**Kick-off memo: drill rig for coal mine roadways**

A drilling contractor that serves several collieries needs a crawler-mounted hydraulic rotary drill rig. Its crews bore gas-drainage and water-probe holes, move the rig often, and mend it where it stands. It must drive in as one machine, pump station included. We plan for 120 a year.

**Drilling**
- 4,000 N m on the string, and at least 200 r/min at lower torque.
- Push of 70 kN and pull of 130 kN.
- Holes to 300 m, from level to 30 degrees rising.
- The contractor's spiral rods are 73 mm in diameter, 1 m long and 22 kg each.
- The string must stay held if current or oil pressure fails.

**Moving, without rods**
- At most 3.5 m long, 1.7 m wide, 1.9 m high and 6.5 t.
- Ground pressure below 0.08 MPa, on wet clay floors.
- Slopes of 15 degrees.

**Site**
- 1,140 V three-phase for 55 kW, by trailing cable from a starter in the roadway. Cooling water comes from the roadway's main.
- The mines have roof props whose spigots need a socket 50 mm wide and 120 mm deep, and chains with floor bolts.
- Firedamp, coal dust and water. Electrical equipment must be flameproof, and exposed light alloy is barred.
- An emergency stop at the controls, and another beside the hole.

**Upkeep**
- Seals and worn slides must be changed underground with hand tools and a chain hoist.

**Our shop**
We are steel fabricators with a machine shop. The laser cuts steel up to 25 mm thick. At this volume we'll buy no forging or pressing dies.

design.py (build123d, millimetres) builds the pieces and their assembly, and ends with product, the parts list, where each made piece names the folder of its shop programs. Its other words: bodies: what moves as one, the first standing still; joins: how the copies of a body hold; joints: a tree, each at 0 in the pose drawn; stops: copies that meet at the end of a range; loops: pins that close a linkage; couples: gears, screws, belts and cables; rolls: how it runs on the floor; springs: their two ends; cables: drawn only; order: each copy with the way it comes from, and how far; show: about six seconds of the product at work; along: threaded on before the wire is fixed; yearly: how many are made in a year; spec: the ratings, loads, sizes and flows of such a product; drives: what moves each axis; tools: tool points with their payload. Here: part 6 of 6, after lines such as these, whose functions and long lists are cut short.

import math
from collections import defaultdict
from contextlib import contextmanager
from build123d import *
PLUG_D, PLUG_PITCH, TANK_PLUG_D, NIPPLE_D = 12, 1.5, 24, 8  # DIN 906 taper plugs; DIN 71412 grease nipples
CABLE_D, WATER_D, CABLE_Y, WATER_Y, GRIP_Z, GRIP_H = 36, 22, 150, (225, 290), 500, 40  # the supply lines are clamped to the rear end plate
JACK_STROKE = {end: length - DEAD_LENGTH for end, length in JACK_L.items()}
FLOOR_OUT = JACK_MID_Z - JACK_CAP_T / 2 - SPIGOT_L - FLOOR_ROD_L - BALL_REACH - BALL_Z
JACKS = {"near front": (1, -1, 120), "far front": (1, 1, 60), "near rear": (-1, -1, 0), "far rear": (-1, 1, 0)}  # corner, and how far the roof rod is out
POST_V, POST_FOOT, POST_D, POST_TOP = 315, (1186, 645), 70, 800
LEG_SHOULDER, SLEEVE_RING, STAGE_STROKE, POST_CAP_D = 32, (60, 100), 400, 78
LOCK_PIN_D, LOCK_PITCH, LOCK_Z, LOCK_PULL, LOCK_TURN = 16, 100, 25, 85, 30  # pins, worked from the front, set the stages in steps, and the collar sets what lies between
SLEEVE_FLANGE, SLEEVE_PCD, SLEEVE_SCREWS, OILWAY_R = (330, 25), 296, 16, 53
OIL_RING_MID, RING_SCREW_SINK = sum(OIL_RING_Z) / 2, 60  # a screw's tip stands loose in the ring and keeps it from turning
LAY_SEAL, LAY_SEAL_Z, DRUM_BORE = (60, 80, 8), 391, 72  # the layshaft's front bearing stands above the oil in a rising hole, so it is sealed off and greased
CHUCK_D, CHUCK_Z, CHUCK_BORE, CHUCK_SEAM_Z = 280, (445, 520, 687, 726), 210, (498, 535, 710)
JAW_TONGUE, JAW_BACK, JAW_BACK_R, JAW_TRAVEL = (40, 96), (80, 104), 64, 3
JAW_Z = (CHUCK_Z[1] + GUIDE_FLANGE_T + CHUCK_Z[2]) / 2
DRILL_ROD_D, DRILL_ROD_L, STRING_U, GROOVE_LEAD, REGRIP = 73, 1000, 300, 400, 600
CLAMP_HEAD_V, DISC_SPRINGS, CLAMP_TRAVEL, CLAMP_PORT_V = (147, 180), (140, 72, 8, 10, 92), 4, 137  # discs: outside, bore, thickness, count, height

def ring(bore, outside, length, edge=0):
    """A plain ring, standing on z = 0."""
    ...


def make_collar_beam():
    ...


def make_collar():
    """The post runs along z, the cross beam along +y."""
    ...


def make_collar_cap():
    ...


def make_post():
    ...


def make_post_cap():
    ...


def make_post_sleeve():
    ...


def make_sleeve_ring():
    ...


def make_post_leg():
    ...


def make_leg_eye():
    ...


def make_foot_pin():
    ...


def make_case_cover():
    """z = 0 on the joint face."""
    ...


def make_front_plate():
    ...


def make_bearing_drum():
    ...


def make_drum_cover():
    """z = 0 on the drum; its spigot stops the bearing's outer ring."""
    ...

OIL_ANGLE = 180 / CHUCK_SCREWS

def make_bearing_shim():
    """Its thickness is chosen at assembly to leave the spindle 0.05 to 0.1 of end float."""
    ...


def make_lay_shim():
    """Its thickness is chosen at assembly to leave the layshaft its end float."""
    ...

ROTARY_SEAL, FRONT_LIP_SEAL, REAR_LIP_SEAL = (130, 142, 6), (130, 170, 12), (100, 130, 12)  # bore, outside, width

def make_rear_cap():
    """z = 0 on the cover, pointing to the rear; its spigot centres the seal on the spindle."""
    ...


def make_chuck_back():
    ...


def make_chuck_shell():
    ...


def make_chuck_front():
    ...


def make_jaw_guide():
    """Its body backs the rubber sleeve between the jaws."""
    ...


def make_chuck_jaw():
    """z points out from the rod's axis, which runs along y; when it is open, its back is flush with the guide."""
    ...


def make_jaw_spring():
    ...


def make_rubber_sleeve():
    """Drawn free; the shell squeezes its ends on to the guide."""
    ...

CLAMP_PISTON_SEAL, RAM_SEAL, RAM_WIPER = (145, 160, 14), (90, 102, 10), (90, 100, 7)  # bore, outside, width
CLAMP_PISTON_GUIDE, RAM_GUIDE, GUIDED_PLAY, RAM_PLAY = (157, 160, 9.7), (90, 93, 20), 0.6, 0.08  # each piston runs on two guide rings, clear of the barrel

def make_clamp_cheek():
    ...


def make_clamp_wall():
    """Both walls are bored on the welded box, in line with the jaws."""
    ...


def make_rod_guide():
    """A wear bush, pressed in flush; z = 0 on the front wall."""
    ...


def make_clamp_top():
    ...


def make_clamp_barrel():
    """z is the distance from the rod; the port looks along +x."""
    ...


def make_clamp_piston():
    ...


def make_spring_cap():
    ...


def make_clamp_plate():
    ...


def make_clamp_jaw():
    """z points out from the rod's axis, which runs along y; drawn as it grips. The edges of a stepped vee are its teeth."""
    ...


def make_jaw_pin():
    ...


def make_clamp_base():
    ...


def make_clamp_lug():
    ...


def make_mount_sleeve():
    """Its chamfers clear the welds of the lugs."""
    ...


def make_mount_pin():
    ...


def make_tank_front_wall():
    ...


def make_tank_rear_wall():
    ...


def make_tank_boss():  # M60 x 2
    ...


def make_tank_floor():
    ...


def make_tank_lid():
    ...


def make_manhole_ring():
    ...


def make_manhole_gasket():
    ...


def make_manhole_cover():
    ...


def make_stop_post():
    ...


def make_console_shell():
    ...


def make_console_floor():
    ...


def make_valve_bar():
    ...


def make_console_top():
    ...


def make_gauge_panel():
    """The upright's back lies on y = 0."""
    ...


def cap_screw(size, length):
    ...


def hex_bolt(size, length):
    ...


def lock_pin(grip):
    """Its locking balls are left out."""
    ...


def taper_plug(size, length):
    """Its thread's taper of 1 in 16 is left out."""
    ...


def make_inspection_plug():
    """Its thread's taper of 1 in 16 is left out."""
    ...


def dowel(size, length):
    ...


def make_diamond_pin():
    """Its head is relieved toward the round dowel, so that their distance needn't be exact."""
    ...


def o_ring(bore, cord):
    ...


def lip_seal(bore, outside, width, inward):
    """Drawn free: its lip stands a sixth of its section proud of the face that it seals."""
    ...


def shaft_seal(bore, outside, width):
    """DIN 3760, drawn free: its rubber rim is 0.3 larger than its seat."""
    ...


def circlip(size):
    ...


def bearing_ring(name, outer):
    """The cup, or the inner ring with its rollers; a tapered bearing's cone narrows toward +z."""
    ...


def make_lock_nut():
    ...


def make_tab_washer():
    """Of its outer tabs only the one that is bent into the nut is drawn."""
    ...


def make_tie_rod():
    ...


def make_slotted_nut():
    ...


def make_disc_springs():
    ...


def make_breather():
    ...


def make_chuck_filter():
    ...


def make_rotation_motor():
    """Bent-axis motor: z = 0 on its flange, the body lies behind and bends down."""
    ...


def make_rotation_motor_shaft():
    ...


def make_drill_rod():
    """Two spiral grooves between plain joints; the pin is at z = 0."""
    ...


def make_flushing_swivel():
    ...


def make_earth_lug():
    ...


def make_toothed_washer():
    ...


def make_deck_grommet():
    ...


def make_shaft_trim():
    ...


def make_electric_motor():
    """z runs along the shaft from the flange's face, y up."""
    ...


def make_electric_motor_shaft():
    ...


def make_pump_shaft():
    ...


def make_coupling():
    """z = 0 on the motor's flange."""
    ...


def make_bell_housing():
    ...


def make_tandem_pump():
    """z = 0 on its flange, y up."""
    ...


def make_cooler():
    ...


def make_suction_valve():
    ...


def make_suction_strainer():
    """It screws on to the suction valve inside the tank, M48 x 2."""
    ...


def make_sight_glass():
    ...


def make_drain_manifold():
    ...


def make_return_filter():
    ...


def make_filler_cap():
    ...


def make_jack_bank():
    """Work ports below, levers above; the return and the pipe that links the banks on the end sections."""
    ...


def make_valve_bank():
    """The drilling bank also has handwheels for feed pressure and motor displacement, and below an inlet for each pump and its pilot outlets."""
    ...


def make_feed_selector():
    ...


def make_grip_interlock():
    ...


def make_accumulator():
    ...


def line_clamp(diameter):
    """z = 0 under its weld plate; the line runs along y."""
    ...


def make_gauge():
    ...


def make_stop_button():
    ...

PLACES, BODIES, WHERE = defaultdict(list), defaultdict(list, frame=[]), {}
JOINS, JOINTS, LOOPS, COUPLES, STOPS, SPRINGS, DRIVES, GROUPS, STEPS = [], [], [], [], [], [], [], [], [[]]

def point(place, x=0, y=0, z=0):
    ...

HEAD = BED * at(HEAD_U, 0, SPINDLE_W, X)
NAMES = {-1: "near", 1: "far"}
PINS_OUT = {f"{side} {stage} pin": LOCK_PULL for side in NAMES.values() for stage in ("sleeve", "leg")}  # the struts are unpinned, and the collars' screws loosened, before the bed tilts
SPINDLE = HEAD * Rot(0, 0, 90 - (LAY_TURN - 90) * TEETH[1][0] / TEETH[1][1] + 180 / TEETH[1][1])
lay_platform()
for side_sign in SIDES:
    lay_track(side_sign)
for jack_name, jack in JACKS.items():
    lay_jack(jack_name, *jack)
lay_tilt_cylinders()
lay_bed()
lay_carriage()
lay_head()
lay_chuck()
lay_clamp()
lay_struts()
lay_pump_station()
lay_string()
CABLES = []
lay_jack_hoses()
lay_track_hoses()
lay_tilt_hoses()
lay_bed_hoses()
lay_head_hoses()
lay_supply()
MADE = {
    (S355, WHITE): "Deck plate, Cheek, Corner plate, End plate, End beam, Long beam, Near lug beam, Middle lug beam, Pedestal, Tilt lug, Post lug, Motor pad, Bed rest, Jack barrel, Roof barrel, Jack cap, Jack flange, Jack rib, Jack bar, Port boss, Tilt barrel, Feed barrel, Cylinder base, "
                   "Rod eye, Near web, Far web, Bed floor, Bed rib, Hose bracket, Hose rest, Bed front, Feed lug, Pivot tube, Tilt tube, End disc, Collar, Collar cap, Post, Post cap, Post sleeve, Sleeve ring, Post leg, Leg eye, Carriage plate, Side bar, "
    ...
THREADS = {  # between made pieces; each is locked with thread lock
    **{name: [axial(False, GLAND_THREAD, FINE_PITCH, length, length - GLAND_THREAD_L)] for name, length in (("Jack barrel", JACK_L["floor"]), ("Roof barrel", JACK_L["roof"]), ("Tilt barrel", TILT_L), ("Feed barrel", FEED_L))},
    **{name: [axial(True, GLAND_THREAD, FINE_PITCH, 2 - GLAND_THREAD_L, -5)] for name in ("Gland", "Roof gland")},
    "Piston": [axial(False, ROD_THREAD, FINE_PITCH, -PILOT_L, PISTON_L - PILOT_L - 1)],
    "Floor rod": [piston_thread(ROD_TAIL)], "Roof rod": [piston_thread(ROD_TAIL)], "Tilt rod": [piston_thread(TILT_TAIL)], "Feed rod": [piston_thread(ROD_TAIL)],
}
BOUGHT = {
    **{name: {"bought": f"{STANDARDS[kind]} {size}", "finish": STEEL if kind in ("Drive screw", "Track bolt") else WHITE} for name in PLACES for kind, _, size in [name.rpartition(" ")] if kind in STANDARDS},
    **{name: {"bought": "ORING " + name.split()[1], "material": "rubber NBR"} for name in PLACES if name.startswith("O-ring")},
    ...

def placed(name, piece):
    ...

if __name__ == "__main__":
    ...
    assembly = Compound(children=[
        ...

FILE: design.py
        *placed("Bearing 6013 outer", bearing_ring("6013", outer=True)),  # Bearing 6013 outer
        *placed("Bearing 6013 inner", bearing_ring("6013", outer=False)),  # Bearing 6013 inner
        *placed("Dowel 10x40", dowel(10, 40)),  # Dowel 10x40
        *placed("Case cover", make_case_cover()),  # Case cover
        *placed("Cap screw M10x50", cap_screw(10, 50)),  # Cap screw M10x50
        *placed("Cap screw M10x60", cap_screw(10, 60)),  # Cap screw M10x60
        *placed("Bearing 32022 outer", bearing_ring("32022", outer=True)),  # Bearing 32022 outer
        *placed("Bearing 32022 inner", bearing_ring("32022", outer=False)),  # Bearing 32022 inner
        *placed("Tab washer", make_tab_washer()),  # Tab washer
        *placed("Lock nut", make_lock_nut()),  # Lock nut
        *placed("Bearing shim", make_bearing_shim()),  # Bearing shim
        *placed("Rear cap", make_rear_cap()),  # Rear cap
        *placed("Cap screw M12x40", cap_screw(12, 40)),  # Cap screw M12x40
        *placed("Rear lip seal", shaft_seal(*REAR_LIP_SEAL)),  # Rear lip seal
        *placed("Bearing NJ 2206 outer", bearing_ring("NJ 2206", outer=True)),  # Bearing NJ 2206 outer
        *placed("Bearing NJ 2206 inner", bearing_ring("NJ 2206", outer=False)),  # Bearing NJ 2206 inner
        *placed("Front plate", make_front_plate()),  # Front plate
        *placed("Hex bolt M10x30", hex_bolt(10, 30)),  # Hex bolt M10x30
        *placed("Bearing drum", make_bearing_drum()),  # Bearing drum
        *placed("Lay seal", shaft_seal(*LAY_SEAL)),  # Lay seal
        *placed("Lay shim", make_lay_shim()),  # Lay shim
        *placed("Drum cover", make_drum_cover()),  # Drum cover
        *placed("Cap screw M10x160", cap_screw(10, 160)),  # Cap screw M10x160
        *placed("Rotation motor", make_rotation_motor()),  # Rotation motor
        *placed("Rotation motor shaft", make_rotation_motor_shaft()),  # Rotation motor shaft
        *placed("Hex bolt M16x45", hex_bolt(16, 45)),  # Hex bolt M16x45
        *placed("Oil plug", taper_plug(PLUG_D, 10)),  # Oil plug
        *placed("Breather", make_breather()),  # Breather
        *placed("Inspection plug", make_inspection_plug()),  # Inspection plug
        *placed("Chuck filter", make_chuck_filter()),  # Chuck filter
        *placed("Dowel 20x50", dowel(20, 50)),  # Dowel 20x50
        *placed("Diamond pin", make_diamond_pin()),  # Diamond pin
        *placed("Cap screw M24x150", cap_screw(24, 150)),  # Cap screw M24x150
        *placed("O-ring 13x3", o_ring(13, 3)),  # O-ring 13x3
        *placed("Chuck back", make_chuck_back()),  # Chuck back
        *placed("Cap screw M16x70", cap_screw(16, 70)),  # Cap screw M16x70
        *placed("Dowel 12x40", dowel(12, 40)),  # Dowel 12x40
        *placed("Jaw guide", make_jaw_guide()),  # Jaw guide

        *placed("Jaw spring", make_jaw_spring()),  # Jaw spring
        *placed("Chuck jaw", make_chuck_jaw()),  # Chuck jaw
        *placed("Rubber sleeve", make_rubber_sleeve()),  # Rubber sleeve
        *placed("Chuck shell", make_chuck_shell()),  # Chuck shell
        *placed("Chuck front", make_chuck_front()),  # Chuck front
        *placed("Cap screw M16x210", cap_screw(16, 210)),  # Cap screw M16x210
        *placed("Clamp base", make_clamp_base()),  # Clamp base
        *placed("Clamp lug", make_clamp_lug()),  # Clamp lug
        *placed("Clamp top", make_clamp_top()),  # Clamp top
        *placed("Clamp cheek", make_clamp_cheek()),  # Clamp cheek
        *placed("Clamp wall", make_clamp_wall()),  # Clamp wall
        *placed("Rod guide", make_rod_guide()),  # Rod guide
        *placed("Clamp barrel", make_clamp_barrel()),  # Clamp barrel
        *placed("Ram seal", lip_seal(*RAM_SEAL, inward=True)),  # Ram seal
        *placed("Ram guide ring", ring(*RAM_GUIDE)),  # Ram guide ring
        *placed("Ram wiper", lip_seal(*RAM_WIPER, inward=True)),  # Ram wiper
        *placed("Clamp piston", make_clamp_piston()),  # Clamp piston
        *placed("Clamp piston seal", lip_seal(*CLAMP_PISTON_SEAL, inward=False)),  # Clamp piston seal
        *placed("Clamp piston guide ring", ring(*CLAMP_PISTON_GUIDE)),  # Clamp piston guide ring
        *placed("Disc springs", make_disc_springs()),  # Disc springs
        *placed("Spring cap", make_spring_cap()),  # Spring cap
        *placed("Clamp plate", make_clamp_plate()),  # Clamp plate
        *placed("O-ring 154x3", o_ring(154, 3)),  # O-ring 154x3
        *placed("Clamp jaw", make_clamp_jaw()),  # Clamp jaw
        *placed("Jaw pin", make_jaw_pin()),  # Jaw pin
        *placed("Tie rod", make_tie_rod()),  # Tie rod
        *placed("Slotted nut", make_slotted_nut()),  # Slotted nut
        *placed("Mount sleeve", make_mount_sleeve()),  # Mount sleeve
        *placed("Mount pin", make_mount_pin()),  # Mount pin
        *placed("Collar beam", make_collar_beam()),  # Collar beam
        *placed("Collar", make_collar()),  # Collar
        *placed("Thread lock screw M12x25", cap_screw(12, 25)),  # Thread lock screw M12x25
        *placed("Post sleeve", make_post_sleeve()),  # Post sleeve
        *placed("Sleeve ring", make_sleeve_ring()),  # Sleeve ring
        *placed("Post leg", make_post_leg()),  # Post leg
        *placed("Leg eye", make_leg_eye()),  # Leg eye
        *placed("Post", make_post()),  # Post
        *placed("Post cap", make_post_cap()),  # Post cap
        *placed("Foot pin", make_foot_pin()),  # Foot pin
        *placed("Circlip 25", circlip(25)),  # Circlip 25
        *placed("Collar cap", make_collar_cap()),  # Collar cap
        *placed("Lock pin 70", lock_pin(POST_D)),  # Lock pin 70
        *placed("Lock pin 60", lock_pin(SLEEVE_RING[0])),  # Lock pin 60
        *placed("Tank floor", make_tank_floor()),  # Tank floor
        *placed("Tank rear wall", make_tank_rear_wall()),  # Tank rear wall
        *placed("Tank front wall", make_tank_front_wall()),  # Tank front wall
        *placed("Tank lid", make_tank_lid()),  # Tank lid
        *placed("Tank boss", make_tank_boss()),  # Tank boss
        *placed("Manhole ring", make_manhole_ring()),  # Manhole ring
        *placed("Stop post", make_stop_post()),  # Stop post
        *placed("Suction valve", make_suction_valve()),  # Suction valve
        *placed("Sight glass", make_sight_glass()),  # Sight glass
        *placed("Drain manifold", make_drain_manifold()),  # Drain manifold
        *placed("Return filter", make_return_filter()),  # Return filter
        *placed("Filler cap", make_filler_cap()),  # Filler cap
        *placed("Suction strainer", make_suction_strainer()),  # Suction strainer
        *placed("Manhole gasket", make_manhole_gasket()),  # Manhole gasket
        *placed("Manhole cover", make_manhole_cover()),  # Manhole cover
        *placed("Hex bolt M10x20", hex_bolt(10, 20)),  # Hex bolt M10x20
        *placed("Tank plug", taper_plug(TANK_PLUG_D, 12)),  # Tank plug
        *placed("Hex bolt M12x20", hex_bolt(12, 20)),  # Hex bolt M12x20
        *placed("Oil cooler", make_cooler()),  # Oil cooler
        *placed("Electric motor", make_electric_motor()),  # Electric motor
        *placed("Electric motor shaft", make_electric_motor_shaft()),  # Electric motor shaft
        *placed("Coupling", make_coupling()),  # Coupling
        *placed("Bell housing", make_bell_housing()),  # Bell housing
        *placed("Tandem pump", make_tandem_pump()),  # Tandem pump
        *placed("Pump shaft", make_pump_shaft()),  # Pump shaft
        *placed("Hex bolt M12x40", hex_bolt(12, 40)),  # Hex bolt M12x40
        *placed("Hex bolt M20x60", hex_bolt(20, 60)),  # Hex bolt M20x60
        *placed("Console floor", make_console_floor()),  # Console floor
        *placed("Console shell", make_console_shell()),  # Console shell
        *placed("Console top", make_console_top()),  # Console top
        *placed("Valve bar", make_valve_bar()),  # Valve bar
        *placed("Shaft trim", make_shaft_trim()),  # Shaft trim
        *placed("Deck grommet", make_deck_grommet()),  # Deck grommet
        *placed("Earth lug", make_earth_lug()),  # Earth lug
        *placed("Toothed washer", make_toothed_washer()),  # Toothed washer
        *placed("Hex bolt M12x16", hex_bolt(12, 16)),  # Hex bolt M12x16
        *placed("Gauge panel", make_gauge_panel()),  # Gauge panel
        *placed("Hex bolt M10x16", hex_bolt(10, 16)),  # Hex bolt M10x16
        *placed("Gauge", make_gauge()),  # Gauge
        *placed("Stop button", make_stop_button()),  # Stop button
        *placed("Cable clamp", line_clamp(CABLE_D)),  # Cable clamp
        *placed("Hose clamp", line_clamp(WATER_D)),  # Hose clamp
        *placed("Valve bank", make_valve_bank()),  # Valve bank
        *placed("Jack bank", make_jack_bank()),  # Jack bank
        *placed("Hex bolt M10x25", hex_bolt(10, 25)),  # Hex bolt M10x25
        *placed("Feed selector", make_feed_selector()),  # Feed selector
        *placed("Grip interlock", make_grip_interlock()),  # Grip interlock
        *placed("Accumulator", make_accumulator()),  # Accumulator
        *placed("Drill rod", make_drill_rod()),  # Drill rod
        *placed("Flushing swivel", make_flushing_swivel()),  # Flushing swivel
    ])


def jacks(floor, roof):
    """Joint values of all jacks: the roof rods go as far in or out as they can."""
    return {f"{name} {end} jack": value for name, (_, _, out) in JACKS.items() for end, value in (("floor", floor), ("roof", min(max(roof, -out), JACK_STROKE["roof"] - out)))}


def grip(chuck, clamp):
    return {**{f"chuck jaw {k + 1}": chuck for k in range(4)}, **{f"{side} clamp jaw": clamp for side in NAMES.values()}}


product = {
    "name": "Crawler-mounted hydraulic drill rig for coal mine roadways",
    "yearly": 120,
    "pieces": {**{name: {"folder": name.lower().replace(" ", "_"), "material": material, "finish": finish, **({"threads": THREADS[name]} if name in THREADS else {})}
                  for (material, finish), names in MADE.items() for name in names.split(", ")}, **BOUGHT},
    "bodies": dict(BODIES),
    "joins": JOINS,
    "joints": JOINTS,
    "stops": STOPS,
    "loops": LOOPS,
    "couples": COUPLES,
    "springs": SPRINGS,
    "drives": DRIVES,
    "rolls": {"along": [1, 0, 0], "wheels": [["near track", "Sprocket-1"], ["far track", "Sprocket-2"]]},
    "tools": [{"on": "Chuck front-1", "at": point(HEAD, z=CHUCK_Z[3]), "payload_kg": 100}],
    # Power: 1140 V, three phases and earth, 36 A (250 A at the start), from the flameproof starter in the roadway by the trailing cable (3 x 16 + 16 + pilot) to the motor's terminal box.
    # The starter holds the fuses and the overload and earth-leakage relays. The earth core ends in the terminal box, and the green lead bonds the frame to the motor.
    # Pilot: 24 V intrinsically safe, 0.1 A, from the starter by the pilot core, through the motor's thermal protector and the blue cables to the stop buttons on the console and by the clamp; each drops the starter's contactor.
    # Tracks, fast feed, tilt and jacks run only while their levers are held. Oil pressure holds the other detents, so every lever springs to its middle when the pump stops, and nothing moves at the next start.
    # A lever in its middle position shuts its supply and vents both work ports: springs then shut the clamp and the travel brakes; check valves hold the jacks and the chuck, and counterbalance valves tilt and feed.
    # Main oil: 105 l/min to four compensated sections of the drilling bank: each track 30 l/min, rotation 105, fast feed 53 at 21 MPa. The travel brakes lift with their motors' pressure.
    # The bank's load-signal outlet takes the highest of their loads to the main pump, which cuts off at 25 MPa, 3 below the relief valve.
    # Auxiliary oil: 15 l/min, held at 21 MPa, to its other four and on to the jack bank: slow feed (its pressure set by a handwheel), chuck 16 MPa, clamp 7 MPa, tilt 14 MPa (7 l/min downward).
    # Feed selector: its spring joins the feed cylinder to the fast feed. From 2 MPa in either slow-feed port it joins it to the slow feed instead. The idle section is shut off.
    # Grip interlock: the chuck's oil passes a check valve, and the accumulator keeps it gripping for 4 s after its supply ends. The clamp opens only while the chuck has over 12 MPa; below that it is dumped, and shuts in 1 s.
    # The chuck's second work port ends on the pilot of its dump valve, which it reaches only while the clamp is shut with over 6 MPa. So one of the two holds the string, unless the chuck's hose bursts while the clamp is open.
    # The second handwheel sets the rotation motor's displacement, by an outlet of its own. Both banks return through cooler and filter to the tank; the interlock, the oil sleeve and the cases of pump and motors drain straight to it.
    # Anchoring: the rig's weight holds only about 14 kN of feed. For more, the mine's props, made up to the roadway's height, stand in the roof rods' sockets, and its chains run from the jacks or the side tie lugs to floor bolts.
    # Gauges: feed, chuck and rotation pressure. All valves are worked by hand, so the rig has no board and no encoder.
    "cables": CABLES,
    "order": GROUPS + STEPS[0],
    "show": [
        {"move": jacks(-FLOOR_OUT, -JACK_STROKE["roof"]), "seconds": 0.5},
        {"move": {"roll": 400}, "seconds": 1},
        {"move": jacks(0, JACK_STROKE["roof"]), "seconds": 0.7},  # the feet go down, and the roof rods up toward the site's props
        {"move": PINS_OUT, "seconds": 0.1},
        {"move": {"near tilt": 160, **{f"{side} {stage}": 2 * LOCK_PITCH for side in NAMES.values() for stage in ("sleeve", "leg")}}, "seconds": 1},
        {"move": dict.fromkeys(PINS_OUT, 0), "seconds": 0.1},
        {"move": grip(JAW_TRAVEL, CLAMP_TRAVEL), "seconds": 0.2},  # the clamp holds the string while the head goes back
        {"move": {"feed": REGRIP, "string": REGRIP}, "seconds": 0.8},
        {"move": grip(0, 0), "seconds": 0.2},
        {"move": {"feed": -100, "spindle": 1080}, "seconds": 2.3, "steady": True},
    ],
    "spec": {
        "grams": 5500000,
        "volts": 1140,
        "watts": 55000,
        "flows": [{"of": "oil", "bar": 160, "in": point(SPINDLE * Rot(0, 0, OIL_ANGLE), OILWAY_R, 0, OIL_RING_MID + 10), "out": point(SPINDLE, CHUCK_BORE / 2 + 3.5, 0, JAW_Z), "bore": 4}],  # the chuck's line, behind its reducing valve
        "loads": [{"in": "Manhole cover-1", "bar": 0.05}],  # the tank breathes through its filler
    },
}
